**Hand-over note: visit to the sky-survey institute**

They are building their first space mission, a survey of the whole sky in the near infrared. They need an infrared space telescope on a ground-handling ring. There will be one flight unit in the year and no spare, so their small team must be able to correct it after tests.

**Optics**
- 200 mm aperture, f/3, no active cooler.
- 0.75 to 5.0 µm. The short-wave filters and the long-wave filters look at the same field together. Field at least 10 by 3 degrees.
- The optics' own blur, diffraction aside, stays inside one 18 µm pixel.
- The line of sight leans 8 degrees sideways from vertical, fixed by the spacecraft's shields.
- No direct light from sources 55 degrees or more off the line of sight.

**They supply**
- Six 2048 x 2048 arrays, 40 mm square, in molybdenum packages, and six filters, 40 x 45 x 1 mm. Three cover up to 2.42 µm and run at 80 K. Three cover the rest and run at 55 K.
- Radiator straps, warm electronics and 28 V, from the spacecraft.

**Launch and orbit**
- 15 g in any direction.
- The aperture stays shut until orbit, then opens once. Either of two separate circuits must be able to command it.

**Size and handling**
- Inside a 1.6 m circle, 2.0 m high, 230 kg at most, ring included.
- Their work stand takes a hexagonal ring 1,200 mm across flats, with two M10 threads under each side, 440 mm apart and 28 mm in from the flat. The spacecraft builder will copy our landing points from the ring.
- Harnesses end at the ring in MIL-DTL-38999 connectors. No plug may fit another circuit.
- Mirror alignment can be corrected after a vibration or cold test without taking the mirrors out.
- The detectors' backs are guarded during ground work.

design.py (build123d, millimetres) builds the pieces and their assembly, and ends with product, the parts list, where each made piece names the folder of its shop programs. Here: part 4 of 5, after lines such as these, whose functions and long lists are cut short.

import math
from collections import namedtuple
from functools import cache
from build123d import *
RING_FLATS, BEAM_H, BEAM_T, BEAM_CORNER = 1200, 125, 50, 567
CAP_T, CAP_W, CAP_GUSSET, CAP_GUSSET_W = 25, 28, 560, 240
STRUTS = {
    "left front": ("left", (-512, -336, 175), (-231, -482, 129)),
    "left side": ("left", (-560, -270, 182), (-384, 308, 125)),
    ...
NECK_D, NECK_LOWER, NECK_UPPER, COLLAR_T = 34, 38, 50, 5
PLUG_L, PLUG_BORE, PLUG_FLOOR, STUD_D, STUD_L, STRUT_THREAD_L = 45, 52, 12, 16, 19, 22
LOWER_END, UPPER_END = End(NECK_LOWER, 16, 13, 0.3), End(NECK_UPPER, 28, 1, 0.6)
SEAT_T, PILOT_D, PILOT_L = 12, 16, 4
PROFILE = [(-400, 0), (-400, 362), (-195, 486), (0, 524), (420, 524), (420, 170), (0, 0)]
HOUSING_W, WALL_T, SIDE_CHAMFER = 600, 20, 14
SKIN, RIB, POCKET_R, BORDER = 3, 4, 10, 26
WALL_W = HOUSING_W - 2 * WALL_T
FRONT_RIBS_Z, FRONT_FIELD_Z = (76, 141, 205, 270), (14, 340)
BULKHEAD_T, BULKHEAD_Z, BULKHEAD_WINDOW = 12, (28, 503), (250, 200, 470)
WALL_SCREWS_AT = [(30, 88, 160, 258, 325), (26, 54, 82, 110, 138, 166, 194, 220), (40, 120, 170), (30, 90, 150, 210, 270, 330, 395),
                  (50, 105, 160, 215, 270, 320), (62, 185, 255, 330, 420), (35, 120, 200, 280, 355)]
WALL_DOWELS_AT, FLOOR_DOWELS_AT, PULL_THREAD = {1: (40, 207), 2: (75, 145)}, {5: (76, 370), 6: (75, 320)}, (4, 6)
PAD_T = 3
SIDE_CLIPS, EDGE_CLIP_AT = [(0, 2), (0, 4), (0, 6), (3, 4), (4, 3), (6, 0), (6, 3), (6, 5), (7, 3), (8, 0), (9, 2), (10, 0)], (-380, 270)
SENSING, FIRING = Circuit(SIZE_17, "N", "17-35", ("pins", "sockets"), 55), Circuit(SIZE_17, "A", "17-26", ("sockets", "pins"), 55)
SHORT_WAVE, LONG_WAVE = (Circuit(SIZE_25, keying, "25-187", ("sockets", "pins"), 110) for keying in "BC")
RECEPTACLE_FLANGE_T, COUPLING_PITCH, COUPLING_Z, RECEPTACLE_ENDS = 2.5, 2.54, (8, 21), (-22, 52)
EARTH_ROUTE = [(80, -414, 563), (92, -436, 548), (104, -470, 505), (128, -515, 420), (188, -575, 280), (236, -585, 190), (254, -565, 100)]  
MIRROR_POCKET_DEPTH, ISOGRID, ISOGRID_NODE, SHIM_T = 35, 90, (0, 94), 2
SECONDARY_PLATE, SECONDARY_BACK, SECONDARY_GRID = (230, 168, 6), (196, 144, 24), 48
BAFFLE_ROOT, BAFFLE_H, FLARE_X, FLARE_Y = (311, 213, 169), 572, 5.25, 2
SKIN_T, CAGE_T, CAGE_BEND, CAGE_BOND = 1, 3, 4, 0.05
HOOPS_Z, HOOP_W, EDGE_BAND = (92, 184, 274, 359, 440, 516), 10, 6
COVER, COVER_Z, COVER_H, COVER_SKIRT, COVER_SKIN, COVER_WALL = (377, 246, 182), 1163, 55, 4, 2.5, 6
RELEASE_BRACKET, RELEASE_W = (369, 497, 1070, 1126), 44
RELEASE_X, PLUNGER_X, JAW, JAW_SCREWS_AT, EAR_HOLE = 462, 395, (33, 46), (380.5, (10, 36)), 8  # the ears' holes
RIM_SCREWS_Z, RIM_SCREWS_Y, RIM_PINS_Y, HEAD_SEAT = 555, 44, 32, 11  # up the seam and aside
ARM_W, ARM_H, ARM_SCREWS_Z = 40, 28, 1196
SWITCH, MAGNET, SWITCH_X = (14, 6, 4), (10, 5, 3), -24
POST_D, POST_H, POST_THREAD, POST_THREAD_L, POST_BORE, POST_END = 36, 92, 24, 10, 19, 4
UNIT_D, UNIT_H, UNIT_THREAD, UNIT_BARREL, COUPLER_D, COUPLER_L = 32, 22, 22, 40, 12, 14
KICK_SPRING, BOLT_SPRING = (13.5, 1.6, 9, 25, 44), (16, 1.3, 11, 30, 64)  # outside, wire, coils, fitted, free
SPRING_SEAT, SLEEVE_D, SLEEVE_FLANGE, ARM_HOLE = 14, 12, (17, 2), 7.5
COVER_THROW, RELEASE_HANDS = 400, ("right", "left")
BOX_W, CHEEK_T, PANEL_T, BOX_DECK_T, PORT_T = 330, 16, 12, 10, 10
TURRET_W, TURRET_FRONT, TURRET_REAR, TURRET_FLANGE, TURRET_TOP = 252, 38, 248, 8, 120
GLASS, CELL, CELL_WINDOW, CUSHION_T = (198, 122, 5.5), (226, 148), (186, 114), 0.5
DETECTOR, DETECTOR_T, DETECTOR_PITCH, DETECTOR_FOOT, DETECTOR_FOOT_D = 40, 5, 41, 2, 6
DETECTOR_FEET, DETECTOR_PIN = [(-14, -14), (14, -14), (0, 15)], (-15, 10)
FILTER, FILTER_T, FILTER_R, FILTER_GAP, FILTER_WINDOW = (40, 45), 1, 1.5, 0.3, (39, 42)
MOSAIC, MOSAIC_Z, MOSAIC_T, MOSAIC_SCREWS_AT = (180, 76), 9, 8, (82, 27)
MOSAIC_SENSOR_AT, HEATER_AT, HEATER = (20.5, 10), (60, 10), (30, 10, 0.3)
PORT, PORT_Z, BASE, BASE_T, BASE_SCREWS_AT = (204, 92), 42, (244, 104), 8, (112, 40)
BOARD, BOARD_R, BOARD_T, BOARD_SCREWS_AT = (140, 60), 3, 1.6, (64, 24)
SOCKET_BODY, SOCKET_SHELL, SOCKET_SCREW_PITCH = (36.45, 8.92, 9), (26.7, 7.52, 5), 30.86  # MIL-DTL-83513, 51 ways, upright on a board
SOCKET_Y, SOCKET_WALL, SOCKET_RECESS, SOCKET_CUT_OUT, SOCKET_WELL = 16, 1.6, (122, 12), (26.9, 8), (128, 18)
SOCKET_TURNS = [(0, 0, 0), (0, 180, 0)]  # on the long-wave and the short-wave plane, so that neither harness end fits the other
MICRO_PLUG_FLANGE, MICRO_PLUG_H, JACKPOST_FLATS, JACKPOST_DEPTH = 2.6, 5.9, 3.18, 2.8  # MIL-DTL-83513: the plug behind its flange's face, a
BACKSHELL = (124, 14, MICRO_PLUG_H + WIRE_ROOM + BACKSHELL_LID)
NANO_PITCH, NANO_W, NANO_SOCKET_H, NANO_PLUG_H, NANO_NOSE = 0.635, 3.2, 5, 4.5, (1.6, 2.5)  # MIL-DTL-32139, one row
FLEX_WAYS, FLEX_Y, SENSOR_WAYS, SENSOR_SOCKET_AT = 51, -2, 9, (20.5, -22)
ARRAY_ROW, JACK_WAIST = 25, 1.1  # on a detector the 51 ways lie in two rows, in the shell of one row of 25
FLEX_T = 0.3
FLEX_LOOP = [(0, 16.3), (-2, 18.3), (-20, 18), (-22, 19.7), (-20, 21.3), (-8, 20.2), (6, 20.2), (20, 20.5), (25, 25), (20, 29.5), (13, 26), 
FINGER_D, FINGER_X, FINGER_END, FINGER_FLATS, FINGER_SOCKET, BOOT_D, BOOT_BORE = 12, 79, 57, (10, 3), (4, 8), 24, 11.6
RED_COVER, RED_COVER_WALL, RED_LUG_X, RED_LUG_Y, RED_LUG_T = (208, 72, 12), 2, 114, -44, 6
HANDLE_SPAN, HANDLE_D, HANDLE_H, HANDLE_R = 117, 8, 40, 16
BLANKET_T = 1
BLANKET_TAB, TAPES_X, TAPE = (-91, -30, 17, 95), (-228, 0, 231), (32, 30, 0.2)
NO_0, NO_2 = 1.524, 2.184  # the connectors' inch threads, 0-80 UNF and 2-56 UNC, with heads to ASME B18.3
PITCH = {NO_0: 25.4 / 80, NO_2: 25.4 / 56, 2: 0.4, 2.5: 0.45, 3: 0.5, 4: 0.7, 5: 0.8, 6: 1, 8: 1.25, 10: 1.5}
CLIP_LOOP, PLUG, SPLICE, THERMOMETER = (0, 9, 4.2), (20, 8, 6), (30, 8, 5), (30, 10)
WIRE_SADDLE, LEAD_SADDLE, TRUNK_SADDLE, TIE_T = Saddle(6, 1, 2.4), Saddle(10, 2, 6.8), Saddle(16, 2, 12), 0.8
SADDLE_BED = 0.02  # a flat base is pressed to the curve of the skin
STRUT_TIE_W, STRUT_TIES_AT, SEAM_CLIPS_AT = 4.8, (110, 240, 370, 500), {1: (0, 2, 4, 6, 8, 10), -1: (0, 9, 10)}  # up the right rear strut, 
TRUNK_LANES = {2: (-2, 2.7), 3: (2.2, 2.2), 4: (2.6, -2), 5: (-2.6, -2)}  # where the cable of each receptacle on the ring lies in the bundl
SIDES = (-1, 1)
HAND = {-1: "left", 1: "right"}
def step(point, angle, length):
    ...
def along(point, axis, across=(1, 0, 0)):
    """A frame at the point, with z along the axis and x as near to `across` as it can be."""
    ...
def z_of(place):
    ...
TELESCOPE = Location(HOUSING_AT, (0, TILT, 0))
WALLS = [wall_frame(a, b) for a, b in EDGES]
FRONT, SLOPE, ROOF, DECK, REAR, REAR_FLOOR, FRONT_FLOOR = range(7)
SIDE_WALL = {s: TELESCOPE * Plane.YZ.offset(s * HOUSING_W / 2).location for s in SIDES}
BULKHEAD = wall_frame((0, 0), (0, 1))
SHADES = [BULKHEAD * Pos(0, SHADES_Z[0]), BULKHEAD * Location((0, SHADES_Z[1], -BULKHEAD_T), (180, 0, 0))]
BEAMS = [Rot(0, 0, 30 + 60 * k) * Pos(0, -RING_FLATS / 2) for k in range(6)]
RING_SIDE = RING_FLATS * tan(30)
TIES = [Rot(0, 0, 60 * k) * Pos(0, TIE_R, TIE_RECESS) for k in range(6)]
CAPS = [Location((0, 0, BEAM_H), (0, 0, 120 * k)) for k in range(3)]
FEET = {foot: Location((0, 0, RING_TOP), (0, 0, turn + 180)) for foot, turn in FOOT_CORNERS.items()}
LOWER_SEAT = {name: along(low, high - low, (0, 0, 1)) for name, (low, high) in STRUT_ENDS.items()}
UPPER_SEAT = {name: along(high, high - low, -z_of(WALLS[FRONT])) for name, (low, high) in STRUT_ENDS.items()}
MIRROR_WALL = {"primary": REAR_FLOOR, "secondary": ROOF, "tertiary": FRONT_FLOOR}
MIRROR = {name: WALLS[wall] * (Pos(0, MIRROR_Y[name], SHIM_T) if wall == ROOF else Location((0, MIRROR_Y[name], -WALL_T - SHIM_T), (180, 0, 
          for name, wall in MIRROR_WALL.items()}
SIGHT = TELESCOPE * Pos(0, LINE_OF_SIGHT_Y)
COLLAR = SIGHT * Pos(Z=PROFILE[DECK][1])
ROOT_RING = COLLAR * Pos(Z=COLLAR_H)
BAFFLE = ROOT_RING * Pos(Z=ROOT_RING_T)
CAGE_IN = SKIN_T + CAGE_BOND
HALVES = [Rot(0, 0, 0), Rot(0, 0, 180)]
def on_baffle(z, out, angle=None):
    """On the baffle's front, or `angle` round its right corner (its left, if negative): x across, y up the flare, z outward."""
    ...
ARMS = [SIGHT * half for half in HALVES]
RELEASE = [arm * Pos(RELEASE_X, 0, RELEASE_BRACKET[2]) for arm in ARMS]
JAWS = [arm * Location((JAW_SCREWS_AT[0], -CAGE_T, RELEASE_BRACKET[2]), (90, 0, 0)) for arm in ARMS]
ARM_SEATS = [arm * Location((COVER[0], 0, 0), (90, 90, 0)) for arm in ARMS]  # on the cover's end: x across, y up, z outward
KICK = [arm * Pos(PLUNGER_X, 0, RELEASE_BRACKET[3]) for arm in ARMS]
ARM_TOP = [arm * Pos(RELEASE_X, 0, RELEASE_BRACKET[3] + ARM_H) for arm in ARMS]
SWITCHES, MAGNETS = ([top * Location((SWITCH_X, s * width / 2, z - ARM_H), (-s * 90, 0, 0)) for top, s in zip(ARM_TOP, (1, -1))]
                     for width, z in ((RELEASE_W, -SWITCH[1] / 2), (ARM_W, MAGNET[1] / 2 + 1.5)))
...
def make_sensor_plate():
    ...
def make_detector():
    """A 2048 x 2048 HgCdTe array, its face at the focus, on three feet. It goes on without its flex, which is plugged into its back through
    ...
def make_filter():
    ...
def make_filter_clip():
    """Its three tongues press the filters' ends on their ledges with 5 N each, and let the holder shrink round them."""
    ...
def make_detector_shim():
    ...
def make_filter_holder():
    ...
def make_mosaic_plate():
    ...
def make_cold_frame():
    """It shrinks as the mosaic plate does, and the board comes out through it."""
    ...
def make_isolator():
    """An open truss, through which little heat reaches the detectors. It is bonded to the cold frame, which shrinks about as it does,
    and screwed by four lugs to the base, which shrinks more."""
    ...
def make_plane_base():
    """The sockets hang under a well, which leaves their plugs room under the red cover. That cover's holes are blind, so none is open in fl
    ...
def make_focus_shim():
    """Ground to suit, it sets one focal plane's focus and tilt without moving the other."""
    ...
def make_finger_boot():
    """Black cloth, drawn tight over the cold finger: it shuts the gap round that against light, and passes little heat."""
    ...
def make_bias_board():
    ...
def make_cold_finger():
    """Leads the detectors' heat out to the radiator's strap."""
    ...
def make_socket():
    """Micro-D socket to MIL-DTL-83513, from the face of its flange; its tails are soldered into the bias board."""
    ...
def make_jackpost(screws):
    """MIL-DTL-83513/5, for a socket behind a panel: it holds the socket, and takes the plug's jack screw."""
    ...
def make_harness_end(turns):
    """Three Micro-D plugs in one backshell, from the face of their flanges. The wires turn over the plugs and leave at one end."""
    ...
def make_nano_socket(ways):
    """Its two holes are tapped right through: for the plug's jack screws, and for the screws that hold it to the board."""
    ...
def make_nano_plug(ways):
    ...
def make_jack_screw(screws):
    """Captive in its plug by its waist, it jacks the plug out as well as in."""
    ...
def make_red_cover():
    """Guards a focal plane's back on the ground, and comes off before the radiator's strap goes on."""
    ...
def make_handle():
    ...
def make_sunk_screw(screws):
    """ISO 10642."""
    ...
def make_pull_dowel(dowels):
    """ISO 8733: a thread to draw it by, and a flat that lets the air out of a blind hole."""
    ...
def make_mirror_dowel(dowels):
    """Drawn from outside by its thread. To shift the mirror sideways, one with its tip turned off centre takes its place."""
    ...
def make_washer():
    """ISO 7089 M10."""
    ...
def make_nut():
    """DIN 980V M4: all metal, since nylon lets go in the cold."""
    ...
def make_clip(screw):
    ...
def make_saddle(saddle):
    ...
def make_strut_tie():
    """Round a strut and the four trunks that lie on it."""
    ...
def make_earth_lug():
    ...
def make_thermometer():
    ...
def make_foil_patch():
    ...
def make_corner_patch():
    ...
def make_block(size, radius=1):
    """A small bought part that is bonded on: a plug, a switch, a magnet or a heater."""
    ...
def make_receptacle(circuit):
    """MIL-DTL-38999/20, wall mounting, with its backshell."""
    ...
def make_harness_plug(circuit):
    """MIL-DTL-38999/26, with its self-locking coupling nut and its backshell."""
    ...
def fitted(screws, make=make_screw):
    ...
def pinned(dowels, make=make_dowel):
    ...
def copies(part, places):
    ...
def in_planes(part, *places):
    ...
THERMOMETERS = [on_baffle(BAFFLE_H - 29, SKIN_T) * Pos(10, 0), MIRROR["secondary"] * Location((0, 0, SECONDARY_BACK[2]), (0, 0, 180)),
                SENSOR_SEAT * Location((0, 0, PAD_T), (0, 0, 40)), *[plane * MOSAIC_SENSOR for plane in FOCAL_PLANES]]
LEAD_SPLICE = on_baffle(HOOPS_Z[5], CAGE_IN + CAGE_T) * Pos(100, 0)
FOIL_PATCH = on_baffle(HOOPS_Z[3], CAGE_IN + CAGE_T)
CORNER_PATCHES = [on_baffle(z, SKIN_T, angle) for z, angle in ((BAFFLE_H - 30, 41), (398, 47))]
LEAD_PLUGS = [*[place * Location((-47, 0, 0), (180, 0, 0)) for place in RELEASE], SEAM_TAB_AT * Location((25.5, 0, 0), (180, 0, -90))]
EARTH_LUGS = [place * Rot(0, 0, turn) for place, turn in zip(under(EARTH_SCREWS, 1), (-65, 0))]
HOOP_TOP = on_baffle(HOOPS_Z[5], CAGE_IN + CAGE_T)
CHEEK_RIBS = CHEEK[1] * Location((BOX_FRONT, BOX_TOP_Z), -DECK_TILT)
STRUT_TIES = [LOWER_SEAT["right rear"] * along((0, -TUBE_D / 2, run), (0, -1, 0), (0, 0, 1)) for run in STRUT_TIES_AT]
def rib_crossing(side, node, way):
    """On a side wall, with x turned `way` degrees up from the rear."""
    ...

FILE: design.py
# Bonded saddles, by name: the piece that each is stuck to, and its place, with x along its leads
SADDLES = {
    WIRE_SADDLE: {
        **{f"hoop {x}": ("Rib cage-1", HOOP_TOP * Pos(x, 0)) for x in (-150, -100, 150)},
        **{f"corner {angle}": ("Rib cage-1", on_baffle(HOOPS_Z[5], CAGE_IN + CAGE_T, angle)) for angle in (-65, -35, -12, 12, 35)},
        "skin": ("Baffle skin-1", on_baffle(476, SKIN_T - SADDLE_BED, 62) * Rot(0, 0, -35)),
        **{f"secondary {s}": ("Secondary mirror-1", MIRROR["secondary"] * Location((*step((0, 0), 150 - 90 * s, SECONDARY_GRID), SECONDARY_BACK[2]), (0, 0, 90 - 90 * s))) for s in SIDES}},
    LEAD_SADDLE: {
        "turret side": ("Turret-1", BOX_TOP * along((TURRET_W / 2, 190, 80), (1, 0, 0), (0, 1, -2))),
        "turret flange": ("Turret-1", BOX_TOP * Location((BOX_W / 2 - 24, 262, TURRET_FLANGE), (0, 0, 80))),
        **{name: ("Right cheek-1", CHEEK_RIBS * Location(at, way)) for name, at, way in (("cheek front", (80, -70), -35), ("cheek rear", (204, -70), 0), ("cheek low", (142, -122), 11))},
        "bulkhead": ("Right wall-1", on_side(1, [(BULKHEAD_T / 2, 432)])[0] * Rot(0, 0, -15)),
        "rear top": ("Rear wall-1", WALLS[REAR] * Location((WALL_W / 2 - BORDER / 2, 104), 90)),
        **{f"{HAND[side]} {node}": (f"{HAND[side].capitalize()} wall-1", rib_crossing(side, node, way)) for side, node, way in (
            (1, (1, 1), -110), (1, (2, 2), -65), (1, (6, 4), 5), (1, (8, 3), 35), (-1, (2, 2), 15), (-1, (4, 1), 30))},
        **{f"{HAND[side]} deck": (f"{HAND[side].capitalize()} wall-1", on_side(side, [(172, 500)])[0] * Rot(0, 0, 90 - side * 50)) for side in SIDES}},
    TRUNK_SADDLE: {
        **{f"ring {s}": (f"Rear cap-{k - 1}", BEAMS[k] * Location((s * 306, 0, BEAM_H + CAP_T / 2), (90, 0, 0)) * Rot(0, 0, 180 - s * 15)) for k, s in ((3, -1), (2, 1))},
        **{f"rear {z}": ("Rear wall-1", WALLS[REAR] * Location((WALL_W / 2 - BORDER / 2, PROFILE[REAR][1] - z), -90)) for z in (230, 315)},
        "wall": ("Right wall-1", rib_crossing(1, (10, 2), 180))},
}


# ---------------------------------------------------------------- parts list, joins and order
ALLOY, SHEET, STAINLESS, SPRING_STEEL = "aluminium 6061-T6", "aluminium 5052-H32", "stainless steel 304", "stainless spring steel 301"
TITANIUM = "titanium grade 2"
LAMINATE = "phenolic laminate"
BLACK, BRIGHT, AMBER, RED = "#232427 paint", "aluminium", "#c8872c anodised", "#9c1410 anodised"
BANDS = {"one": "0.75-1.11", "two": "1.11-1.64", "three": "1.64-2.42", "four": "2.42-3.82", "five": "3.82-4.42", "six": "4.42-5.00"}
VANES = [f"{ordinal} vane" for ordinal in ("First", "Second", "Third", "Fourth", "Fifth", "Sixth")]
TUBES = [f"{name.capitalize()} tube" for name in STRUTS]
CROSS_WALLS = ["Front wall", "Slope wall", "Roof", "Aperture deck", "Rear wall", "Rear floor", "Front floor"]
CAP_NAMES = ["Front cap-1", "Rear cap-1", "Rear cap-2"]
RELEASE_UNIT = "split-spool release unit 28 V 3 A with two initiators, M6"
PANEL_BUTTON = len(BUTTON_SCREWS.places) - 1
WAVES = ("Long-wave", "Short-wave")  # in the order of the focal planes
LEAD_PLUG_KEYS = {"Right release plug": "A", "Left release plug": "B", "Left lead plug": "C"}
SADDLE_NAMES = {WIRE_SADDLE: "Wire saddle", LEAD_SADDLE: "Lead saddle", TRUNK_SADDLE: "Trunk saddle"}
SADDLE_SEATS = {f"{name}-{k + 1}": seat for saddle, name in SADDLE_NAMES.items() for k, seat in enumerate(SADDLES[saddle].values())}
CONNECTORS = {SENSING: ("Receptacle", "Harness plug"), FIRING: ("Firing receptacle", "Firing plug"),
              SHORT_WAVE: ("Short-wave receptacle", "Short-wave plug"), LONG_WAVE: ("Long-wave receptacle", "Long-wave plug")}

SCREWS = {
    "Cap screw": CAP_SCREWS, "Foot bolt": FOOT_BOLTS, "Strut cap screw": STRUT_CAP_SCREWS, "Strut bolt": STRUT_BOLTS, "Bracket bolt": BRACKET_BOLTS,
    "Bulkhead screw": BULKHEAD_SCREWS, "Mirror screw": MIRROR_SCREWS, "Secondary screw": SECONDARY_SCREWS,
    "Collar screw": COLLAR_SCREWS, "Lug screw": LUG_SCREWS, "Aperture screw": APERTURE_SCREWS, "Seam screw": SEAM_SCREWS, "Arm screw": ARM_SCREWS,
    "Hold-down bolt": HOLD_DOWN_BOLTS, "Release screw": RELEASE_SCREWS, "Plunger housing screw": KICK_SCREWS, "Frame screw": FRAME_SCREWS,
    "Footing screw": FOOTING_SCREWS, "Cheek screw": CHEEK_SCREWS, "Cell screw": CELL_SCREWS, "Retainer screw": RETAINER_SCREWS, "Turret screw": TURRET_SCREWS,
    "Port screw": PORT_SCREWS, "Board screw": BOARD_SCREWS, "Mosaic screw": MOSAIC_SCREWS, "Detector screw": DETECTOR_SCREWS, "Holder screw": HOLDER_SCREWS,
    "Red cover screw": RED_SCREWS, "Handle screw": HANDLE_SCREWS, "Harness bracket screw": HARNESS_SCREWS,
    "Finger screw": FINGER_SCREWS, "Receptacle screw": RECEPTACLE_SCREWS, "Tab screw": TAB_SCREWS,
    "Clip screw": CLIP_SCREWS, "Earth screw": EARTH_SCREWS, "Tie screw": TIE_SCREWS, "Inner bolt": INNER_BOLTS, "Shade screw": SHADE_SCREWS,
    "Root screw": ROOT_SCREWS, "Filter screw": FILTER_SCREWS, "Truss screw": TRUSS_SCREWS, "Shim screw": SHIM_SCREWS, "Rim screw": RIM_SCREWS,
}
SUNK_SCREWS = {"Pad screw": PAD_SCREWS, "Button screw": BUTTON_SCREWS, "Sensor screw": SENSOR_SCREWS, "Land screw": LAND_SCREWS,
               "Oval button screw": OVAL_SCREWS, "Panel tab screw": PANEL_TAB_SCREWS}
DOWELS = {"Guide pin": GUIDE_PINS, "Wall dowel": WALL_DOWELS, "Front pin": FRONT_PINS, "Bracket pin": BRACKET_PINS,
          "Secondary dowel": SECONDARY_DOWELS, "Box dowel": BOX_DOWELS, "Alignment pin": ALIGNMENT_PINS, "Foot pin": FOOT_PINS, "Cheek dowel": CHEEK_DOWELS,
          "Turret dowel": TURRET_DOWELS, "Plane dowel": PLANE_DOWELS, "Cover pin": COVER_PINS, "Rim pin": RIM_PINS, "Arm pin": ARM_PINS}
OTHER_FASTENERS = {"Wall screw": WALL_SCREWS, "Floor dowel": FLOOR_DOWELS, "Mirror dowel": MIRROR_DOWELS, "Socket screw": SOCKET_SCREWS, "Backshell screw": BACKSHELL_SCREWS,
                   "Flex socket screw": NANO_SCREWS, "Sensor socket screw": SENSOR_SOCKET_SCREWS}
FASTENERS = SCREWS | SUNK_SCREWS | DOWELS | OTHER_FASTENERS
ACROSS, AHEAD = Plane(TELESCOPE).x_dir, z_of(TELESCOPE)


def made(material, finish, *names, **more):
    return {name: {"folder": name.lower().replace(" ", "_").replace("-", "_"), "material": material, "finish": finish, **more} for name in names}


def bought(what, material, finish, grams, **more):
    return {"bought": what, "material": material, "finish": finish, "grams": grams, **more}


def thread(male, d, z0, z1, at=(0, 0), pitch=None):
    return {"male": male, "d": d, "pitch": pitch or PITCH[d], "from": [*at, z0], "to": [*at, z1]}


def nano_threads(ways, z=0):
    return [thread(False, NO_0, z + NANO_SOCKET_H, z, at) for at in mirrored([(nano_screw_pitch(ways) / 2, 0)])]


def xyz(thing):
    return [round(v, 6) for v in (thing.position if isinstance(thing, Location) else thing)]


def numbered(name, numbers):
    return [f"{name}-{k + 1}" for k in numbers]


def put(names, way, travel):
    """A step of the assembly; `way` is a direction."""
    return {"put": [names] if isinstance(names, str) else names, "from": xyz(z_of(way) if isinstance(way, Location) else Vector(way)), "travel": travel}


def group(name, *steps):
    return {"group": name, "steps": [{"put": [s]} if isinstance(s, str) else s for s in steps]}


def drive(name, numbers=None, sunk=0):
    """Steps that put in screws or dowels, each along its own axis."""
    kind, ways = FASTENERS[name], {}
    for k in numbers or range(len(kind.places)):
        ways.setdefault(tuple(round(v, 3) + 0 for v in z_of(kind.places[k])), []).append(k)
    return [put(numbered(name, ks), kind.places[ks[0]], kind.length + sunk + 2) for ks in ways.values()]


def screw_on(name, screw, numbers=None):
    """Steps that lay one small piece under each of these screws, and drive them."""
    steps = drive(screw, numbers)
    return [s | {"put": [copy.replace(screw, name) for copy in s["put"]]} for s in steps] + steps


def pressed(name, into, numbers=None):
    return [[pin, into, "press"] for pin in numbered(name, numbers or range(len(FASTENERS[name].places)))]


def toward(name, way):
    return [k for k, place in enumerate(FASTENERS[name].places) if z_of(place).dot(way) > 0.99]


def share(name, k, of=2):
    """Those of a fastener that belong to one of several like units."""
    count = len(FASTENERS[name].places) // of
    return range(k * count, (k + 1) * count)


def wall_screws(*walls):
    """The numbers of the screws that go into these cross walls."""
    owners = [wall for wall, at in enumerate(WALL_SCREWS_AT) for _ in range(2 * len(at))]
    return [k for k, wall in enumerate(owners) if wall in walls]


def filters_of(k):
    return [f"Band {band} filter-1" for band in list(BANDS)[3 - 3 * k:6 - 3 * k]]


def strut_steps(k):
    n, way, depth = k + 1, z_of(list(LOWER_SEAT.values())[k]), plug_start(UPPER_END) + PLUG_L
    return [group(f"strut {n}", f"Lower fitting-{n}", put(f"Lower guard-{n}", -way, depth), put(f"{TUBES[k]}-1", way, depth),
                  put(f"Upper fitting-{n}", way, depth), put(f"Upper guard-{n}", way, depth)),
            put(f"@strut {n}", way, STUD_L + 5)]


def floor_steps(k):
    name = BIG_MIRRORS[k]
    wall = MIRROR_WALL[name]
    return group(name, f"{CROSS_WALLS[wall]}-1", put(numbered("Mirror shim", share("Mirror screw", k)), WALLS[wall], WALL_T + 5), *drive("Shim screw", share("Shim screw", k)),
                 put(f"{name.capitalize()} mirror-1", MIRROR[name], 20), *drive("Mirror screw", share("Mirror screw", k)),
                 put(numbered("Mirror dowel", share("Mirror dowel", k)), WALLS[wall], 2 * WALL_T))


def plugged(plug, screw, numbers, way):
    """Steps that mate Nano-D plugs, each with its two captive screws."""
    return [put([f"{plug}-{k + 1}", *numbered(screw, (2 * k, 2 * k + 1))], way, 20) for k in numbers]


def focal_plane_steps(k):
    n, back, three = k + 1, z_of(FOCAL_PLANES[k]), range(3 * k, 3 * k + 3)

    def own(*names):
        return [s for name in names for s in drive(name, share(name, k))]

    return [
        group(f"filter holder {n}", f"Filter holder-{n}", put(filters_of(k), back, 15), put(numbered("Filter clip", (2 * k, 2 * k + 1)), back, 15), *own("Filter screw")),
        group(f"mosaic {n}", f"Mosaic plate-{n}", *own("Alignment pin"), put(f"Cold finger-{n}", back, 10), *own("Finger screw"),
              put([f"Thermometer-{n + 3}", f"Heater-{n}"], back, 5), put(numbered("Detector shim", share("Detector screw", k)), -back, 5),
              put(numbered("Detector", three), -back, 10), *own("Detector screw"), put(f"@filter holder {n}", -back, 20), *own("Holder screw"),
              *plugged("Array plug", "Array jack screw", three, back)),
        group(f"board {n}", f"{WAVES[k]} board-1", put(numbered("Socket", three), back, 5), put([*numbered("Flex socket", three), f"Sensor socket-{n}"], -back, 5),
              *own("Flex socket screw", "Sensor socket screw")),
        group(f"focal plane {n}", f"Plane base-{n}", *own("Cover pin"), put(f"Isolator-{n}", -back, 15), *own("Truss screw"), put(f"Cold frame-{n}", -back, 10),
              put(f"@board {n}", -back, 40), *own("Board screw", "Socket screw"),
              *plugged("Flex plug", "Jack screw", three, -back), *plugged("Sensor plug", "Sensor jack screw", [k], -back),
              put(f"@mosaic {n}", -back, 70), *own("Mosaic screw"), put(f"Finger boot-{n}", back, 10)),
        put(f"Focus shim-{n}", back, 5), put(f"@focal plane {n}", back, 55), *own("Port screw", "Plane dowel"), put(f"{WAVES[k]} harness end-1", back, 10), *own("Backshell screw"),
        group(f"red cover {n}", f"Red cover-{n}", put(f"Handle-{n}", back, 5), *own("Handle screw")),
        put(f"@red cover {n}", back, 20), *own("Red cover screw"),
    ]


def release_steps(k):
    n = k + 1
    return [group(f"release {n}", f"Release bracket-{n}", put([f"Release unit-{n}", f"Release coupler-{n}"], -AHEAD, UNIT_BARREL + 5),
                  put(f"{RELEASE_HANDS[k].capitalize()} release plug-1", -AHEAD, 5), put(f"Separation switch-{n}", SWITCHES[k], 5)),
            put(f"@release {n}", Plane(ARMS[k]).x_dir, JAW[0] + 10), *drive("Rim screw", share("Rim screw", k)), *drive("Rim pin", share("Rim pin", k), sunk=HEAD_SEAT),
            put(f"Release jaw-{n}", JAWS[k], RELEASE_W), *drive("Release screw", share("Release screw", k)),
            group(f"kicker {n}", f"Plunger housing-{n}", put(f"Plunger-{n}", -AHEAD, 60), put(f"Kick spring-{n}", -AHEAD, 30)),
            put(f"@kicker {n}", AHEAD, 10), *drive("Plunger housing screw", share("Plunger housing screw", k))]


def harness_bracket_steps(k, bracket, circuits, n):
    shelf, (receptacles, plugs) = RECEPTACLES[2 * k], ([f"{CONNECTORS[circuit][half]}-{n}" for circuit in circuits] for half in range(2))
    return [group(f"harness bracket {k + 1}", bracket, put(receptacles, shelf, 30), *drive("Receptacle screw", share("Receptacle screw", k, 3))),
            put(f"@harness bracket {k + 1}", HARNESS_BRACKETS[k], 10), *drive("Harness bracket screw", share("Harness bracket screw", k, 3)),
            put(plugs, shelf, 20)]


# ---------------------------------------------------------------- harness
def cable(d, finish, *places):
    """A lead through the places; bare numbers are points of the housing."""
    points = [(p if isinstance(p, Location) else TELESCOPE * Pos(p)).position for p in places]
    ways = [(b - a).normalized() for a, b in zip(points, points[1:])]
    ways = [(a + b).normalized() for a, b in zip(ways[:1] + ways, ways + ways[-1:])]
    return {"d": d, "finish": finish, "through": [["frame", xyz(point), xyz(way)] for point, way in zip(points, ways)]}


def clip(place, way=1, lane=0):
    return [place * Pos(way * x, CLIP_LOOP[1] + lane, CLIP_LOOP[2] - 1) for x in (-9, 9)]


def side_clips(side, points, way=1, lane=0):
    """Through clips on a side wall: way is 1 toward the rear."""
    return [p for place in on_side(side, points, 1) for p in clip(place, side * way, lane)]


def leaving(k, top=True, lane=(0, 0)):
    """The first two points of a lead that leaves a receptacle."""
    return [RECEPTACLES[k] * Pos(*lane, RECEPTACLE_ENDS[top] + run * (1 if top else -1)) for run in (0, 18)]


def plug_end(k, side):
    return [LEAD_PLUGS[k] * Pos(side * (PLUG[0] / 2 + run), 0, PLUG[2] / 2) for run in (0, 8)]


def sensor_end(k):
    return [THERMOMETERS[k] * Pos(THERMOMETER[0] / 2 + run, 0, 1.5) for run in (0, 8)]


def tied(*names, way=1, lane=(0, 0)):
    """Through bonded saddles."""
    seats = {name: place * Pos(Z=saddle.height + saddle.bore / 2) for saddle, group in SADDLES.items() for name, (_, place) in group.items()}
    return [seats[name] * Pos(way * x, *lane) for name in names for x in (-6, 6)]


def up_seam(side, clips, lane=0):
    """Through some of a seam's clips, which hold the leads off the flange's edge."""
    return [p for place in (SEAM_CLIPS[:len(SEAM_CLIPS_AT[1])] if side > 0 else SEAM_CLIPS[len(SEAM_CLIPS_AT[1]):])[clips] for p in clip(place, -side, lane)]


def up_right_seam(k, lane, clips):
    """From the junction along the right wall, past the collar and up the baffle's seam."""
    return [*leaving(k, lane=(3, 2)), (324, -70, 494 - lane), (310, 0, 484 - lane), *side_clips(1, crossings([(6, 0)]), 1, -lane), *tied("right deck", lane=(-lane, 0)),
            (326 + lane, 192, 556), *up_seam(1, slice(clips), lane)]


def across_front(k, lane):
    """From the junction round the right front corner, through the front wall's clips and round the left corner."""
    z, beside = FRONT_RIBS_Z[3] + CLIP_LOOP[1] + lane, [*crossings([(0, 2)]), EDGE_CLIP_AT]
    corner = [(293, -403, z), (262, -405, z)]
    return [*leaving(k, lane=(-3, 2)), (318 - lane, -164, 490 + lane), (309, -226, 452 + lane), *tied("right (1, 1)", lane=(-lane, 0)), *side_clips(1, beside, -1, lane), *corner,
            *[p for place in FRONT_CLIPS[::-1] for p in clip(place, -1, lane)], *[(-x, y, z) for x, y, z in corner[::-1]], *side_clips(-1, beside[::-1], 1, lane)]


def release_loop(k):
    return [*plug_end(k, 1), *[RELEASE[k] * Pos(p) for p in ((-20, -7, -4), (-4, -20, -4), (30, -24, -2), (76, -16, 15), (97, -2, 13), (82, 10, 4), (36, 0, -11), (UNIT_D / 2, 0, -12))]]


def switch_lead(k):
    rear = 1 - 2 * k
    return [*[RELEASE[k] * Pos(x, rear * y, z) for x, y, z in ((SWITCH_X, 24, 50), (SWITCH_X, 24, 40), (SWITCH_X, 24, 4), (-23, 19, -3), (-24, 8, -3))], *plug_end(k, 1)[::-1]]


def under_red_cover(k, side):
    return [FOCAL_PLANES[k] * Pos(side * x, y, COVER_SEAT + z) for x, y, z in ((BACKSHELL[0] / 2, SOCKET_Y, 5.5), (72, SOCKET_Y + 0.5, 5.5), (92, 22, 3.2), (104, 22, 3), (116, 22, 3))]


def trunk(k):
    """From a plug on the ring, tied to the ring's edge, up the right rear strut and up the rear wall."""
    lane = y, z = TRUNK_LANES[k]
    if k < 4:
        start = [RECEPTACLES[k] * Pos(22, 0, 120)]
    else:
        start = [RECEPTACLES[k] * Pos(*((-16, -8, 86), (-24, -5, 98))[k - 4]), *tied("ring -1", lane=lane), Pos(0, RING_SIDE + 6 + z, BEAM_H + CAP_T / 2 - 4 - y),
                 *tied("ring 1", lane=lane), Pos(104 + y, 650 - y, 178)]
    strut = [tie * Pos(x, y, TRUNK_SADDLE.bore / 2 + z) for tie in STRUT_TIES for x in (-12, 12)]
    return [*leaving(k), *start, *strut, STRUT_TIES[-1] * Pos(48, y, 13 + z), (290 + y, 440 + z, 186 + y), *tied("rear 230", "rear 315", lane=lane)]


def round_rear_corner(k):
    """On from the rear wall to the right wall."""
    y, z = TRUNK_LANES[k]
    return [*trunk(k), (288 + z, 426 + z, 354 - y), (310 + z, 400, 354 - y), *tied("wall", lane=(y, z))]


def cold_leads(plane):
    """Each detector's flex, the four-core lead of the mosaic's thermometer and the two wires of its heater, in their service loops."""
    plug, back = BOARD_Z - BOARD_T - NANO_SOCKET_H - NANO_PLUG_H, MOSAIC_Z + MOSAIC_T
    flexes = [[place * Pos(0, y, z) for y, z in ((0, DETECTOR_T + NANO_SOCKET_H + NANO_PLUG_H), *FLEX_LOOP, (FLEX_Y, plug - 0.3), (FLEX_Y, plug))] for place in ROW]
    loop = [(0, -15, 0.3), (0, -23, 1), (-2, -27, 2), (-4, -23, 3), (-4, 10, 3), (0, 17, 3), (4, 10, 3), (4, -24, 3)]
    across = [(-2, -31, 3), (-32, -32, 2)]
    leads = [[*[Pos(at[0] + lane + x, at[1] + y, back + z) for x, y, z in loop + run], *[Pos(*SENSOR_SOCKET_AT, plug - rise) * Pos(way, 0) for rise in (3, 0)]]
             for at, lane, way, run in ((MOSAIC_SENSOR_AT, 0, -1, []), (HEATER_AT, -1, 1, across), (HEATER_AT, 1, 2, across))]
    return [cable(d, "#d9932f plastic", *[plane * p for p in points]) for d, runs in ((FLEX_T, flexes), (0.6, leads)) for points in runs]


def harness():
    copper, amber, grey = "#c59a74 plastic", "#d9932f plastic", "#8c8c8c plastic"
    hoop = [*tied("hoop 150", "corner 12"), on_baffle(HOOPS_Z[5], 6.3, 23.5), *tied("corner 35"), on_baffle(503, 6.5, 50), *tied("skin"), on_baffle(440, 13, 79)]
    splice = [LEAD_SPLICE * Pos(x * SPLICE[0], 0, SPLICE[2] / 2) for x in (-0.75, -0.5, 0.5, 0.75)]
    coil = [MIRROR["secondary"] * Pos(x, y, SECONDARY_BACK[2] + 1.5) for x, y in ((-40, 24), (-14, 42), (60, 20), (58, -18), (18, -46), (-70, -42))]
    trunk_clips = crossings([(9, 2), (7, 3), (6, 3), (4, 3)])
    return [
        cable(4, BLACK, *round_rear_corner(2), *side_clips(1, trunk_clips, -1, 1.3), (318, -92, 300), (331, -100, 340), *leaving(1, False)[::-1]),
        cable(2.5, BLACK, *round_rear_corner(3), *side_clips(1, trunk_clips, -1, -2), (314, -124, 292), (331, -143, 335), *leaving(0, False)[::-1]),
        cable(5, BLACK, *under_red_cover(0, 1), FOCAL_PLANES[0] * Pos(135, 28, 50), *tied("turret side", "turret flange"), (146, -178, 558), (158, -136, 516), *clip(ROOF_CLIPS[2]), *clip(ROOF_CLIPS[3]),
              (306, -46, 512), (318, -32, 462), *tied("bulkhead"), (306, 120, 448), *side_clips(1, crossings([(8, 0), (10, 0)])), (308, 396, 480), (292, 424, 468),
              *tied("rear top"), *trunk(5)[::-1]),
        cable(5, BLACK, *under_red_cover(1, -1), (138, -420, 438), (158, -446, 444), (175, -426, 456), *tied("cheek low"), (186, -270, 468), *clip(SLOPE_CLIPS[3]), (296, -232, 462),
              (316, -218, 410), *tied("right (2, 2)"), (308, -168, 250), *side_clips(1, crossings([(3, 4)])), *tied("right (6, 4)", "right (8, 3)"), *round_rear_corner(4)[::-1]),
        cable(2.5, copper, *up_right_seam(1, 1.5, 6), *plug_end(0, -1)[::-1]),
        cable(2.5, copper, *across_front(1, -1.5), *tied("left (2, 2)", "left (4, 1)"), *side_clips(-1, crossings([(6, 0)])), *tied("left deck"), (-326, 192, 556),
              *up_seam(-1, slice(1)), *plug_end(2, -1)[::-1]),
        cable(2.5, grey, *plug_end(2, 1), (-366, 200, 722), (-392, 200, 756), (-409, 200, 825), (-398, 198, 918), (-378, 194, 966), *up_seam(-1, slice(1, 3)), *plug_end(1, -1)[::-1]),
        *[cable(d, amber, *route(k)) for k in range(2) for d, route in ((2.5, release_loop), (1.2, switch_lead))],
        cable(2, "white plastic", *sensor_end(0), on_baffle(HOOPS_Z[5] + 6, 5.5) * Pos(62, 0), *splice[:2]),
        cable(2, "white plastic", *splice[2:], *hoop, *up_right_seam(0, -1.5, 5)[::-1]),
        cable(2, copper, *sensor_end(1), *coil[:2], *tied("secondary 1"), *coil[2:5], *tied("secondary -1"), coil[5], MIRROR["secondary"] * Pos(-112, -34, 22), *clip(ROOF_CLIPS[0], -1),
              (-232, -160, 499), *clip(SLOPE_CLIPS[0], -1), (-298, -208, 476), (-307, -262, 400), *across_front(0, 1.5)[::-1]),
        cable(2, copper, *sensor_end(2), (132, -446, 657), (162, -434, 642), (180, -426, 608), *tied("cheek front", "cheek rear"), (205, -214, 497), *clip(SLOPE_CLIPS[1]), (302, -186, 494),
              (326, -158, 494), *leaving(0)[::-1]),
        cable(3, "#4fc08a plastic", *[EARTH_LUGS[0] * Pos(0, y, z) for y, z in ((18, 2.6), (24, 4))], *[Pos(p) for p in EARTH_ROUTE], *[EARTH_LUGS[1] * Pos(0, y, 2.6) for y in (30, 18)]),
        *[lead for plane in FOCAL_PLANES for lead in cold_leads(plane)],
    ]


if __name__ == "__main__":
    filters = in_planes(make_filter(), *[place * Pos(Z=-FILTER_GAP) for place in ROW])
    assembly = Compound(children=[
        *copies(make_ring_beam(), BEAMS),  # Ring beam
        CAPS[0] * make_front_cap(),  # Front cap-1
        *copies(make_rear_cap(), CAPS[1:]),  # Rear cap
        *fitted(CAP_SCREWS),  # Cap screw
        *copies(make_corner_tie(), TIES),  # Corner tie
        *fitted(TIE_SCREWS),  # Tie screw
        *pinned(GUIDE_PINS),  # Guide pin
        FEET["left"] * make_left_foot(),  # Left foot-1
        FEET["right"] * make_right_foot(),  # Right foot-1
        FEET["rear"] * make_rear_foot(),  # Rear foot-1
        *fitted(FOOT_BOLTS),  # Foot bolt
        *pinned(FOOT_PINS),  # Foot pin
        *copies(make_lower_fitting(), LOWER_SEAT.values()),  # Lower fitting
        *copies(make_lower_guard(), LOWER_SEAT.values()),  # Lower guard
        LOWER_SEAT["left front"] * Pos(Z=NECK_LOWER + COLLAR_T) * make_strut_tube("left front"),  # Left front tube-1
        LOWER_SEAT["left side"] * Pos(Z=NECK_LOWER + COLLAR_T) * make_strut_tube("left side"),  # Left side tube-1
        LOWER_SEAT["right front"] * Pos(Z=NECK_LOWER + COLLAR_T) * make_strut_tube("right front"),  # Right front tube-1
        LOWER_SEAT["right side"] * Pos(Z=NECK_LOWER + COLLAR_T) * make_strut_tube("right side"),  # Right side tube-1
        LOWER_SEAT["left rear"] * Pos(Z=NECK_LOWER + COLLAR_T) * make_strut_tube("left rear"),  # Left rear tube-1
        LOWER_SEAT["right rear"] * Pos(Z=NECK_LOWER + COLLAR_T) * make_strut_tube("right rear"),  # Right rear tube-1
        *copies(make_upper_fitting(), [seat * Rot(180, 0, 0) for seat in UPPER_SEAT.values()]),  # Upper fitting

        *copies(make_upper_guard(), [seat * Rot(180, 0, 0) for seat in UPPER_SEAT.values()]),  # Upper guard
        *copies(make_strut_cap(), [seat * Pos(Z=SEAT_T) for seat in UPPER_SEAT.values()]),  # Strut cap
        *fitted(STRUT_CAP_SCREWS),  # Strut cap screw
        *fitted(STRUT_BOLTS),  # Strut bolt
        WALLS[FRONT] * make_left_front_bracket(),  # Left front bracket-1
        WALLS[FRONT] * make_right_front_bracket(),  # Right front bracket-1
        SIDE_WALL[-1] * make_left_rear_bracket(),  # Left rear bracket-1
        SIDE_WALL[1] * make_right_rear_bracket(),  # Right rear bracket-1
        *copies(make_washer(), under(BRACKET_BOLTS, WASHER_T)),  # Bracket washer
        *fitted(BRACKET_BOLTS),  # Bracket bolt
        *copies(make_washer(), under(INNER_BOLTS, WASHER_T)),  # Inner washer
        *fitted(INNER_BOLTS),  # Inner bolt
        SIDE_WALL[-1] * make_left_wall(),  # Left wall-1
        SIDE_WALL[1] * make_right_wall(),  # Right wall-1
        WALLS[FRONT] * make_front_wall(),  # Front wall-1
        WALLS[SLOPE] * make_slope_wall(),  # Slope wall-1
        WALLS[ROOF] * make_roof(),  # Roof-1
        WALLS[DECK] * make_aperture_deck(),  # Aperture deck-1
        WALLS[REAR] * make_rear_wall(),  # Rear wall-1
        WALLS[REAR_FLOOR] * make_rear_floor(),  # Rear floor-1
        WALLS[FRONT_FLOOR] * make_front_floor(),  # Front floor-1
        BULKHEAD * make_bulkhead(),  # Bulkhead-1
        *copies(make_light_shade(), SHADES),  # Light shade
        *fitted(SHADE_SCREWS),  # Shade screw
        *fitted(WALL_SCREWS),  # Wall screw
        *fitted(BULKHEAD_SCREWS),  # Bulkhead screw
        *pinned(WALL_DOWELS),  # Wall dowel
        *pinned(FLOOR_DOWELS, make_pull_dowel),  # Floor dowel
        *pinned(FRONT_PINS),  # Front pin
        *pinned(BRACKET_PINS),  # Bracket pin
        MIRROR["primary"] * make_primary_mirror(),  # Primary mirror-1
        MIRROR["secondary"] * make_secondary_mirror(),  # Secondary mirror-1
        MIRROR["tertiary"] * make_tertiary_mirror(),  # Tertiary mirror-1
        *copies(make_mirror_shim(), MIRROR_SHIMS),  # Mirror shim
        *fitted(SHIM_SCREWS),  # Shim screw
        *fitted(MIRROR_SCREWS),  # Mirror screw
        *pinned(MIRROR_DOWELS, make_mirror_dowel),  # Mirror dowel
        *copies(make_secondary_shim(), under(SECONDARY_SCREWS, SECONDARY_SCREWS.grip)),  # Secondary shim
        MIRROR["secondary"] * Pos(Z=-SHIM_T) * make_mirror_boot(),  # Mirror boot-1
        *fitted(SECONDARY_SCREWS),  # Secondary screw
        *pinned(SECONDARY_DOWELS),  # Secondary dowel
        WALLS[FRONT] * make_centre_pad(),  # Centre pad-1
        WALLS[FRONT] * make_left_side_pad(),  # Left side pad-1
        WALLS[FRONT] * make_right_side_pad(),  # Right side pad-1
        WALLS[FRONT] * make_left_corner_pad(),  # Left corner pad-1
        WALLS[FRONT] * make_right_corner_pad(),  # Right corner pad-1
        *fitted(PAD_SCREWS, make_sunk_screw),  # Pad screw
        *copies(make_button(), under(BUTTON_SCREWS, PAD_T) + under(LAND_SCREWS, PAD_T)),  # Button
        *fitted(BUTTON_SCREWS, make_sunk_screw),  # Button screw
        *fitted(LAND_SCREWS, make_sunk_screw),  # Land screw
        *copies(make_oval_button(), under(OVAL_SCREWS, PAD_T)),  # Oval button
        *fitted(OVAL_SCREWS, make_sunk_screw),  # Oval button screw
        *copies(make_panel_tab(), under(PANEL_TAB_SCREWS, PAD_T)),  # Panel tab
        *fitted(PANEL_TAB_SCREWS, make_sunk_screw),  # Panel tab screw
        TELESCOPE * make_blanket(),  # Blanket-1
        WALLS[REAR_FLOOR] * make_rear_blanket(),  # Rear blanket-1
        WALLS[FRONT] * make_blanket_tab(),  # Blanket tab-1
        *copies(make_tape(), spots(WALLS[FRONT], [(x, -6) for x in TAPES_X], BLANKET_T)),  # Tape
        COLLAR * make_collar(),  # Collar-1
        *fitted(COLLAR_SCREWS),  # Collar screw
        ROOT_RING * make_root_ring(),  # Root ring-1
        *fitted(LUG_SCREWS),  # Lug screw
        BAFFLE * make_aperture_plate(),  # Aperture plate-1
        *fitted(APERTURE_SCREWS),  # Aperture screw
        *copies(make_baffle_skin(), [BAFFLE * half for half in HALVES]),  # Baffle skin
        *copies(make_rib_cage(), [BAFFLE * half for half in HALVES]),  # Rib cage
        *fitted(ROOT_SCREWS),  # Root screw
        *fitted(SEAM_SCREWS),  # Seam screw
        *fitted(TAB_SCREWS),  # Tab screw
        *copies(make_nut(), SEAM_NUTS),  # Seam nut
        SEAM_TAB_AT * make_seam_tab(),  # Seam tab-1
        BAFFLE * Pos(Z=HOOPS_Z[0]) * make_vane(0),  # First vane-1
        BAFFLE * Pos(Z=HOOPS_Z[1]) * make_vane(1),  # Second vane-1
        BAFFLE * Pos(Z=HOOPS_Z[2]) * make_vane(2),  # Third vane-1
        BAFFLE * Pos(Z=HOOPS_Z[3]) * make_vane(3),  # Fourth vane-1
        BAFFLE * Pos(Z=HOOPS_Z[4]) * make_vane(4),  # Fifth vane-1
        BAFFLE * Pos(Z=HOOPS_Z[5]) * make_vane(5),  # Sixth vane-1
        BAFFLE * Pos(Z=BAFFLE_H) * make_rim_ring(),  # Rim ring-1
        SIGHT * Pos(Z=COVER_Z) * make_dust_cover(),  # Dust cover-1
        *copies(make_cover_arm(), ARM_TOP),  # Cover arm
        *copies(make_arm_cone(), [top * Pos(Z=-ARM_H) for top in ARM_TOP]),  # Arm cone
        *copies(make_block(MAGNET), MAGNETS),  # Switch magnet
        *fitted(ARM_SCREWS),  # Arm screw
        *copies(make_arm_shim(), [seat * Pos(0, ARM_SCREWS_Z) for seat in ARM_SEATS]),  # Arm shim
        *pinned(ARM_PINS),  # Arm pin
        *copies(make_bolt_catcher(), ARM_TOP),  # Bolt catcher
        *copies(make_bolt_sleeve(), [top * Pos(Z=-SPRING_SEAT) for top in ARM_TOP]),  # Bolt sleeve
        *copies(make_bolt_spring(), [top * Pos(Z=-SPRING_SEAT) for top in ARM_TOP]),  # Bolt spring
        *fitted(HOLD_DOWN_BOLTS),  # Hold-down bolt
        *copies(make_release_bracket(), RELEASE),  # Release bracket
        *copies(make_block(SWITCH), SWITCHES),  # Separation switch
        *copies(make_release_jaw(), JAWS),  # Release jaw
        *fitted(RELEASE_SCREWS),  # Release screw
        *fitted(RIM_SCREWS),  # Rim screw
        *pinned(RIM_PINS),  # Rim pin
        *copies(make_release_unit(), RELEASE),  # Release unit
        *copies(make_release_coupler(), [place * Pos(Z=UNIT_BARREL) for place in RELEASE]),  # Release coupler
        *copies(make_plunger_housing(), KICK),  # Plunger housing
        *fitted(KICK_SCREWS),  # Plunger housing screw
        *copies(make_plunger(), [place * Pos(Z=KICK_SPRING[3]) for place in KICK]),  # Plunger
        *copies(make_kick_spring(), KICK),  # Kick spring
        BOX_BASE * make_box_frame(),  # Box frame-1
        *fitted(FRAME_SCREWS),  # Frame screw
        *fitted(FOOTING_SCREWS),  # Footing screw
        *pinned(BOX_DOWELS),  # Box dowel
        CHEEK[-1] * make_left_cheek(),  # Left cheek-1
        CHEEK[1] * make_right_cheek(),  # Right cheek-1
        *fitted(CHEEK_SCREWS),  # Cheek screw
        *pinned(CHEEK_DOWELS),  # Cheek dowel
        FRONT_PANEL * make_front_panel(),  # Front panel-1
        REAR_PANEL * make_rear_panel(),  # Rear panel-1
        PORT_PLATE * make_port_plate(),  # Port plate-1
        BOX_TOP * make_dichroic_deck(),  # Dichroic deck-1
        CELL_FRAME * make_dichroic_cell(),  # Dichroic cell-1
        *fitted(CELL_SCREWS),  # Cell screw
        CELL_FRAME * Pos(Z=CELL_LEDGE) * make_dichroic(),  # Dichroic-1
        CELL_FRAME * Pos(Z=CELL_LEDGE - CUSHION_T) * make_glass_cushion(),  # Glass cushion-1
        CELL_FRAME * Pos(Z=CELL_LEDGE) * GLASS_BACK * make_retainer_cushion(),  # Retainer cushion-1
        CELL_FRAME * Pos(Z=RETAINER_Z) * make_dichroic_retainer(),  # Dichroic retainer-1
        *fitted(RETAINER_SCREWS),  # Retainer screw
        BOX_TOP * make_turret(),  # Turret-1
        *fitted(TURRET_SCREWS),  # Turret screw
        *pinned(TURRET_DOWELS),  # Turret dowel
        SENSOR_SEAT * make_sensor_plate(),  # Sensor plate-1
        *fitted(SENSOR_SCREWS, make_sunk_screw),  # Sensor screw
        *in_planes(make_plane_base()),  # Plane base
        *in_planes(make_focus_shim(), Pos(Z=PORT_Z)),  # Focus shim
        *pinned(PLANE_DOWELS),  # Plane dowel
        *pinned(COVER_PINS),  # Cover pin
        *fitted(PORT_SCREWS),  # Port screw
        FOCAL_PLANES[0] * Location((0, 0, BOARD_Z), (180, 0, 0)) * make_bias_board(),  # Long-wave board-1
        FOCAL_PLANES[1] * Location((0, 0, BOARD_Z), (180, 0, 0)) * make_bias_board(),  # Short-wave board-1
        *fitted(BOARD_SCREWS),  # Board screw
        *in_planes(make_nano_socket(FLEX_WAYS), *FLEX_SOCKETS),  # Flex socket
        *in_planes(make_nano_plug(FLEX_WAYS), *[place * Pos(Z=NANO_SOCKET_H) for place in FLEX_SOCKETS]),  # Flex plug
        *in_planes(make_nano_socket(SENSOR_WAYS), SENSOR_SOCKET),  # Sensor socket
        *in_planes(make_nano_plug(SENSOR_WAYS), SENSOR_SOCKET * Pos(Z=NANO_SOCKET_H)),  # Sensor plug
        *in_planes(make_nano_plug(ARRAY_ROW), *[place * Pos(Z=NANO_SOCKET_H) for place in ARRAY_SOCKETS]),  # Array plug
        *fitted(JACK_SCREWS, make_jack_screw),  # Jack screw
        *fitted(SENSOR_JACKS, make_jack_screw),  # Sensor jack screw
        *fitted(ARRAY_JACKS, make_jack_screw),  # Array jack screw
        *fitted(NANO_SCREWS),  # Flex socket screw
        *fitted(SENSOR_SOCKET_SCREWS),  # Sensor socket screw
        *in_planes(make_isolator()),  # Isolator
        *fitted(TRUSS_SCREWS),  # Truss screw
        *in_planes(make_cold_frame()),  # Cold frame
        *in_planes(make_mosaic_plate()),  # Mosaic plate
        *in_planes(make_block(HEATER), HEATER_SEAT),  # Heater
        *fitted(MOSAIC_SCREWS),  # Mosaic screw
        *in_planes(make_cold_finger(), Pos(FINGER_X, 0, MOSAIC_Z + MOSAIC_T)),  # Cold finger
        *in_planes(make_finger_boot(), Pos(FINGER_X, 0, COVER_SEAT)),  # Finger boot
        *fitted(FINGER_SCREWS),  # Finger screw
        *pinned(ALIGNMENT_PINS),  # Alignment pin
        *copies(make_detector_shim(), under(DETECTOR_SCREWS, DETECTOR_SCREWS.grip)),  # Detector shim
        *in_planes(make_detector(), *ROW),  # Detector
        *fitted(DETECTOR_SCREWS),  # Detector screw
        filters[3],  # Band one filter-1
        filters[4],  # Band two filter-1
        filters[5],  # Band three filter-1
        filters[0],  # Band four filter-1
        filters[1],  # Band five filter-1
        filters[2],  # Band six filter-1
        *in_planes(make_filter_holder()),  # Filter holder
        *in_planes(make_filter_clip(), *FILTER_CLIPS),  # Filter clip
        *fitted(FILTER_SCREWS),  # Filter screw
        *fitted(HOLDER_SCREWS),  # Holder screw
        *copies(make_socket(), [plane * place * Location((0, SOCKET_Y, SOCKET_Z), (0, 0, turn)) for plane, turns in zip(FOCAL_PLANES, SOCKET_TURNS) for place, turn in zip(ROW, turns)]),  # Socket
        *fitted(SOCKET_SCREWS, make_jackpost),  # Socket screw
        FOCAL_PLANES[0] * Pos(0, SOCKET_Y, MATED_Z) * make_harness_end(SOCKET_TURNS[0]),  # Long-wave harness end-1
        FOCAL_PLANES[1] * Pos(0, SOCKET_Y, MATED_Z) * make_harness_end(SOCKET_TURNS[1]),  # Short-wave harness end-1
        *fitted(BACKSHELL_SCREWS),  # Backshell screw
        *in_planes(make_red_cover(), Pos(Z=COVER_SEAT)),  # Red cover
        *fitted(RED_SCREWS),  # Red cover screw
        *in_planes(make_handle(), Pos(Z=COVER_SEAT + RED_COVER[2])),  # Handle
        *fitted(HANDLE_SCREWS),  # Handle screw
        *copies(make_harness_bracket(), HARNESS_BRACKETS[:2]),  # Harness bracket
        HARNESS_BRACKETS[2] * make_detector_bracket(),  # Detector bracket-1
        *fitted(HARNESS_SCREWS),  # Harness bracket screw
        *copies(make_receptacle(SENSING), RECEPTACLES[0:4:3]),  # Receptacle
        *copies(make_receptacle(FIRING), RECEPTACLES[1:3]),  # Firing receptacle
        RECEPTACLES[4] * make_receptacle(SHORT_WAVE),  # Short-wave receptacle-1
        RECEPTACLES[5] * make_receptacle(LONG_WAVE),  # Long-wave receptacle-1
        *fitted(RECEPTACLE_SCREWS),  # Receptacle screw
        *copies(make_harness_plug(SENSING), RECEPTACLES[0:4:3]),  # Harness plug
        *copies(make_harness_plug(FIRING), RECEPTACLES[1:3]),  # Firing plug
        RECEPTACLES[4] * make_harness_plug(SHORT_WAVE),  # Short-wave plug-1
        RECEPTACLES[5] * make_harness_plug(LONG_WAVE),  # Long-wave plug-1
        *copies(make_clip(CLIP_SCREWS.d), under(CLIP_SCREWS, 1)),  # Cable clip
        *copies(make_clip(SEAM_SCREWS.d), SEAM_CLIPS),  # Seam clip
        *copies(make_saddle(WIRE_SADDLE), [place for _, place in SADDLES[WIRE_SADDLE].values()]),  # Wire saddle
        *copies(make_saddle(LEAD_SADDLE), [place for _, place in SADDLES[LEAD_SADDLE].values()]),  # Lead saddle
        *copies(make_saddle(TRUNK_SADDLE), [place for _, place in SADDLES[TRUNK_SADDLE].values()]),  # Trunk saddle
        *copies(make_strut_tie(), STRUT_TIES),  # Strut tie
        *fitted(CLIP_SCREWS),  # Clip screw
        *copies(make_earth_lug(), EARTH_LUGS),  # Earth lug
        *fitted(EARTH_SCREWS),  # Earth screw
        *copies(make_thermometer(), THERMOMETERS),  # Thermometer
        FOIL_PATCH * make_foil_patch(),  # Foil patch-1
        *copies(make_corner_patch(), CORNER_PATCHES),  # Corner patch
        LEAD_PLUGS[0] * make_block(PLUG, 1.5),  # Right release plug-1
        LEAD_PLUGS[1] * make_block(PLUG, 1.5),  # Left release plug-1
        LEAD_PLUGS[2] * make_block(PLUG, 1.5),  # Left lead plug-1
        LEAD_SPLICE * make_block(SPLICE, 1.5),  # Lead splice-1
    ])

    product = {
        "name": "SPHEREx infrared survey telescope",
        "yearly": 1,
        "pieces": {
            **made(ALLOY, BRIGHT, "Ring beam", "Root ring", "Box frame", "Release bracket", "Plunger housing",
                   "Mirror shim", "Secondary shim", "Arm shim", "Detector shim", "Centre pad", "Left side pad", "Right side pad", "Left corner pad", "Right corner pad", "Sensor plate",
                   "Button", "Oval button", "Panel tab", "Release jaw", "Plane base", "Focus shim", "Corner tie"),

            **made(ALLOY, BLACK, *CROSS_WALLS, "Left wall", "Right wall", "Bulkhead", "Left front bracket", "Right front bracket", "Left rear bracket",
                   "Right rear bracket", "Collar", "Left cheek", "Right cheek", "Front panel", "Rear panel", "Port plate", "Dichroic deck", "Dichroic cell",
                   "Turret", "Harness bracket", "Detector bracket"),
            **made(ALLOY, AMBER, "Front cap", "Rear cap"),
            **made(ALLOY, RED, "Red cover"),
            **made(ALLOY, "#dcd6cf anodised", "Dust cover"),
            **made(ALLOY, "#6e6c68 anodised", "Rim ring"),
            **made(ALLOY, "gold", "Primary mirror", "Secondary mirror", "Tertiary mirror"),
            **made(SHEET, BLACK, "Baffle skin", "Aperture plate", "Light shade", *VANES),
            **made(SHEET, BRIGHT, "Rib cage", "Seam tab"),
            **made(TITANIUM, "titanium", "Left foot", "Right foot", "Rear foot", "Lower fitting", "Upper fitting", "Lower guard", "Upper guard", "Strut cap",
                   "Mosaic plate", "Cold frame", "Filter holder"),
            **made(LAMINATE, BLACK, *TUBES),
            **made(LAMINATE, "#b9b27c plastic", "Isolator"),
            **made(STAINLESS, "stainless steel", "Plunger", "Bolt sleeve", "Arm cone"),
            **made(STAINLESS, "stainless steel", "Mirror dowel", threads=[thread(False, PULL_THREAD[0], 0, PULL_THREAD[1])]),
            **made(SPRING_STEEL, "stainless steel", "Kick spring", "Bolt spring"),
            **made(SPRING_STEEL, "stainless steel", "Dichroic retainer", "Filter clip", flexible=True),
            **made("PET", "#e8e2d0 plastic", "Glass cushion", "Retainer cushion"),
            **made("fabric", BRIGHT, "Blanket", "Rear blanket", "Blanket tab"),
            **made("fabric", "black plastic", "Finger boot", "Mirror boot"),
            **made("FR4", "green", *[f"{wave} board" for wave in WAVES]),  # they differ in the drilling and tracks for the middle socket
            **made("copper", "gold", "Cold finger"),
            **made(ALLOY, BRIGHT, "Bolt catcher", threads=[thread(True, POST_THREAD, 0, -POST_THREAD_L, pitch=1.5)]),
            **made(ALLOY, BRIGHT, "Cover arm", threads=[thread(False, POST_THREAD, 0, -POST_THREAD_L, pitch=1.5)]),
            # Screws, studs and bolt catchers are locked for launch by a cold-proof thread locker, which is no join here
            **{name: {"bought": f"ISO4762 M{kind.d}x{kind.length}", "finish": "stainless steel"} for name, kind in SCREWS.items()},
            # The wall screws pass the struts' loads from wall to wall, and are of high-strength stainless steel that stays tough in the cold
            "Wall screw": {"bought": f"ISO4762 M{WALL_SCREWS.d}x{WALL_SCREWS.length} A286", "finish": "stainless steel"},
            **{name: {"bought": f"ISO10642 M{kind.d}x{kind.length}", "finish": "blackened steel"} for name, kind in SUNK_SCREWS.items()},
            # Dowel holes open to the outside and are reamed through both pieces once these are aligned; here piece by piece
            **{name: {"bought": f"ISO2338 {kind.d}x{kind.length}", "finish": "stainless steel"} for name, kind in DOWELS.items()},
            "Floor dowel": bought(f"dowel pin with pulling thread ISO 8733 {FLOOR_DOWELS.d} x {FLOOR_DOWELS.length}, M{PULL_THREAD[0]}", "stainless steel", "stainless steel", 3.8,
                                  threads=[thread(False, PULL_THREAD[0], FLOOR_DOWELS.length, FLOOR_DOWELS.length - PULL_THREAD[1])]),
            **{name: {"bought": "ISO7089 M10", "finish": "stainless steel"} for name in ("Bracket washer", "Inner washer")},
            "Seam nut": bought("all-metal locknut DIN 980V M4", "stainless steel", "stainless steel", 0.9, threads=[thread(False, SEAM_SCREWS.d, 0, NUT_H)]),
            "Detector": bought("H2RG infrared detector array 2048 x 2048, 3.3 V, 32 outputs, with a two-row Nano-D socket", "molybdenum", "#3c3550 plastic", 75,
                               threads=[thread(False, DETECTOR_SCREWS.d, DETECTOR_T + DETECTOR_FOOT, 1.5, at) for at in DETECTOR_FEET] + nano_threads(ARRAY_ROW, DETECTOR_T)),
            **{f"Band {band} filter": bought(f"linear variable filter {waves} um on sapphire 40 x 45 x 1", "glass", "#7a5fa8 plastic", 7) for band, waves in BANDS.items()},
            "Dichroic": bought("dichroic beam splitter 2.42 um on silicon, wedged 2.2 arcmin", "glass", "#4a5866 plastic", 300),
            "Socket": bought("Micro-D socket 51-way MIL-DTL-83513", "aluminium", "nickel", 6,
                             threads=[thread(False, SOCKET_SCREWS.d, 0, -SOCKET_SCREWS.length, at) for at in mirrored([(SOCKET_SCREW_PITCH / 2, 0)])]),
            "Socket screw": bought("rear-panel jackpost 2-56 UNC MIL-DTL-83513/5", "stainless steel", "stainless steel", 0.3,
                                   threads=[thread(True, NO_2, 0, -SOCKET_SCREWS.length), thread(False, NO_2, MATED_Z - SOCKET_Z - SOCKET_WALL, MATED_Z - SOCKET_Z - SOCKET_WALL - JACKPOST_DEPTH)]),
            **{f"{wave} harness end": bought(f"harness backshell with three 51-way Micro-D plugs MIL-DTL-83513{turned_plug}", "aluminium", "nickel", 32)
               for wave, turned_plug in zip(WAVES, ("", ", the middle one turned over"))},
            **{name: bought(f"socket head screw {size} ASME B18.3", "stainless steel", "stainless steel", grams, threads=[thread(True, FASTENERS[name].d, 0, -FASTENERS[name].length)])
               for name, size, grams in (("Backshell screw", "2-56 UNC x 3/16", 0.25), ("Flex socket screw", "0-80 UNF x 5/32", 0.1), ("Sensor socket screw", "0-80 UNF x 5/32", 0.1))},
            **{f"{use} socket": bought(f"Nano-D socket {ways}-way MIL-DTL-32139", "aluminium", "nickel", grams, threads=nano_threads(ways))
               for use, ways, grams in (("Flex", FLEX_WAYS, 1.2), ("Sensor", SENSOR_WAYS, 0.4))},
            **{name: bought(f"Nano-D plug {kind} MIL-DTL-32139 with captive 0-80 jack screws", *words, **more) for plug, screw, kind, grams in (
                ("Flex plug", "Jack screw", f"{FLEX_WAYS}-way", 1.2), ("Sensor plug", "Sensor jack screw", f"{SENSOR_WAYS}-way", 0.4),
                ("Array plug", "Array jack screw", f"{FLEX_WAYS}-way two-row", 0.9)) for name, words, more in (
                (plug, ("aluminium", "nickel", grams), {}),
                (screw, ("stainless steel", "stainless steel", 0.1), {"threads": [thread(True, NO_0, -JACK_SCREWS.grip - 0.1, -JACK_SCREWS.length)]}))},
            **{name: bought(f"{what} MIL-DTL-38999 insert {circuit.insert}, {contacts}, key position {circuit.keying}", "aluminium", "nickel", round(share * circuit.grams),
                            threads=[thread(male, circuit.shell.thread, *COUPLING_Z, pitch=COUPLING_PITCH)])
               for circuit, (receptacle, plug) in CONNECTORS.items() for name, what, male, contacts, share in (
                   (receptacle, "wall receptacle", True, circuit.contacts[0], 0.75), (plug, "straight plug", False, circuit.contacts[1], 1))},
            "Release unit": bought(RELEASE_UNIT, "stainless steel", "stainless steel", 150, threads=[thread(True, UNIT_THREAD, 0, UNIT_BARREL, pitch=1.5)]),
            "Release coupler": bought(RELEASE_UNIT, "stainless steel", "stainless steel", 9, threads=[thread(False, HOLD_DOWN_BOLTS.d, 0, -COUPLER_L)]),
            "Separation switch": bought("sealed reed sensor 28 V 10 mA", "aluminium", "nickel", 1),
            "Switch magnet": bought("samarium-cobalt magnet 10 x 5 x 3", "samarium cobalt", "nickel", 1.2),
            "Heater": bought("polyimide foil trim heater 28 V 0.8 W", "polyimide", "#e8a010 plastic", 0.2),
            "Handle": bought(f"loop handle {HANDLE_D} x {HANDLE_SPAN}, M4", "aluminium", "#e9e9e9 paint", 24,
                             threads=[thread(False, HANDLE_SCREWS.d, 0, 11, at) for at in mirrored([(HANDLE_SPAN / 2, 0)])]),
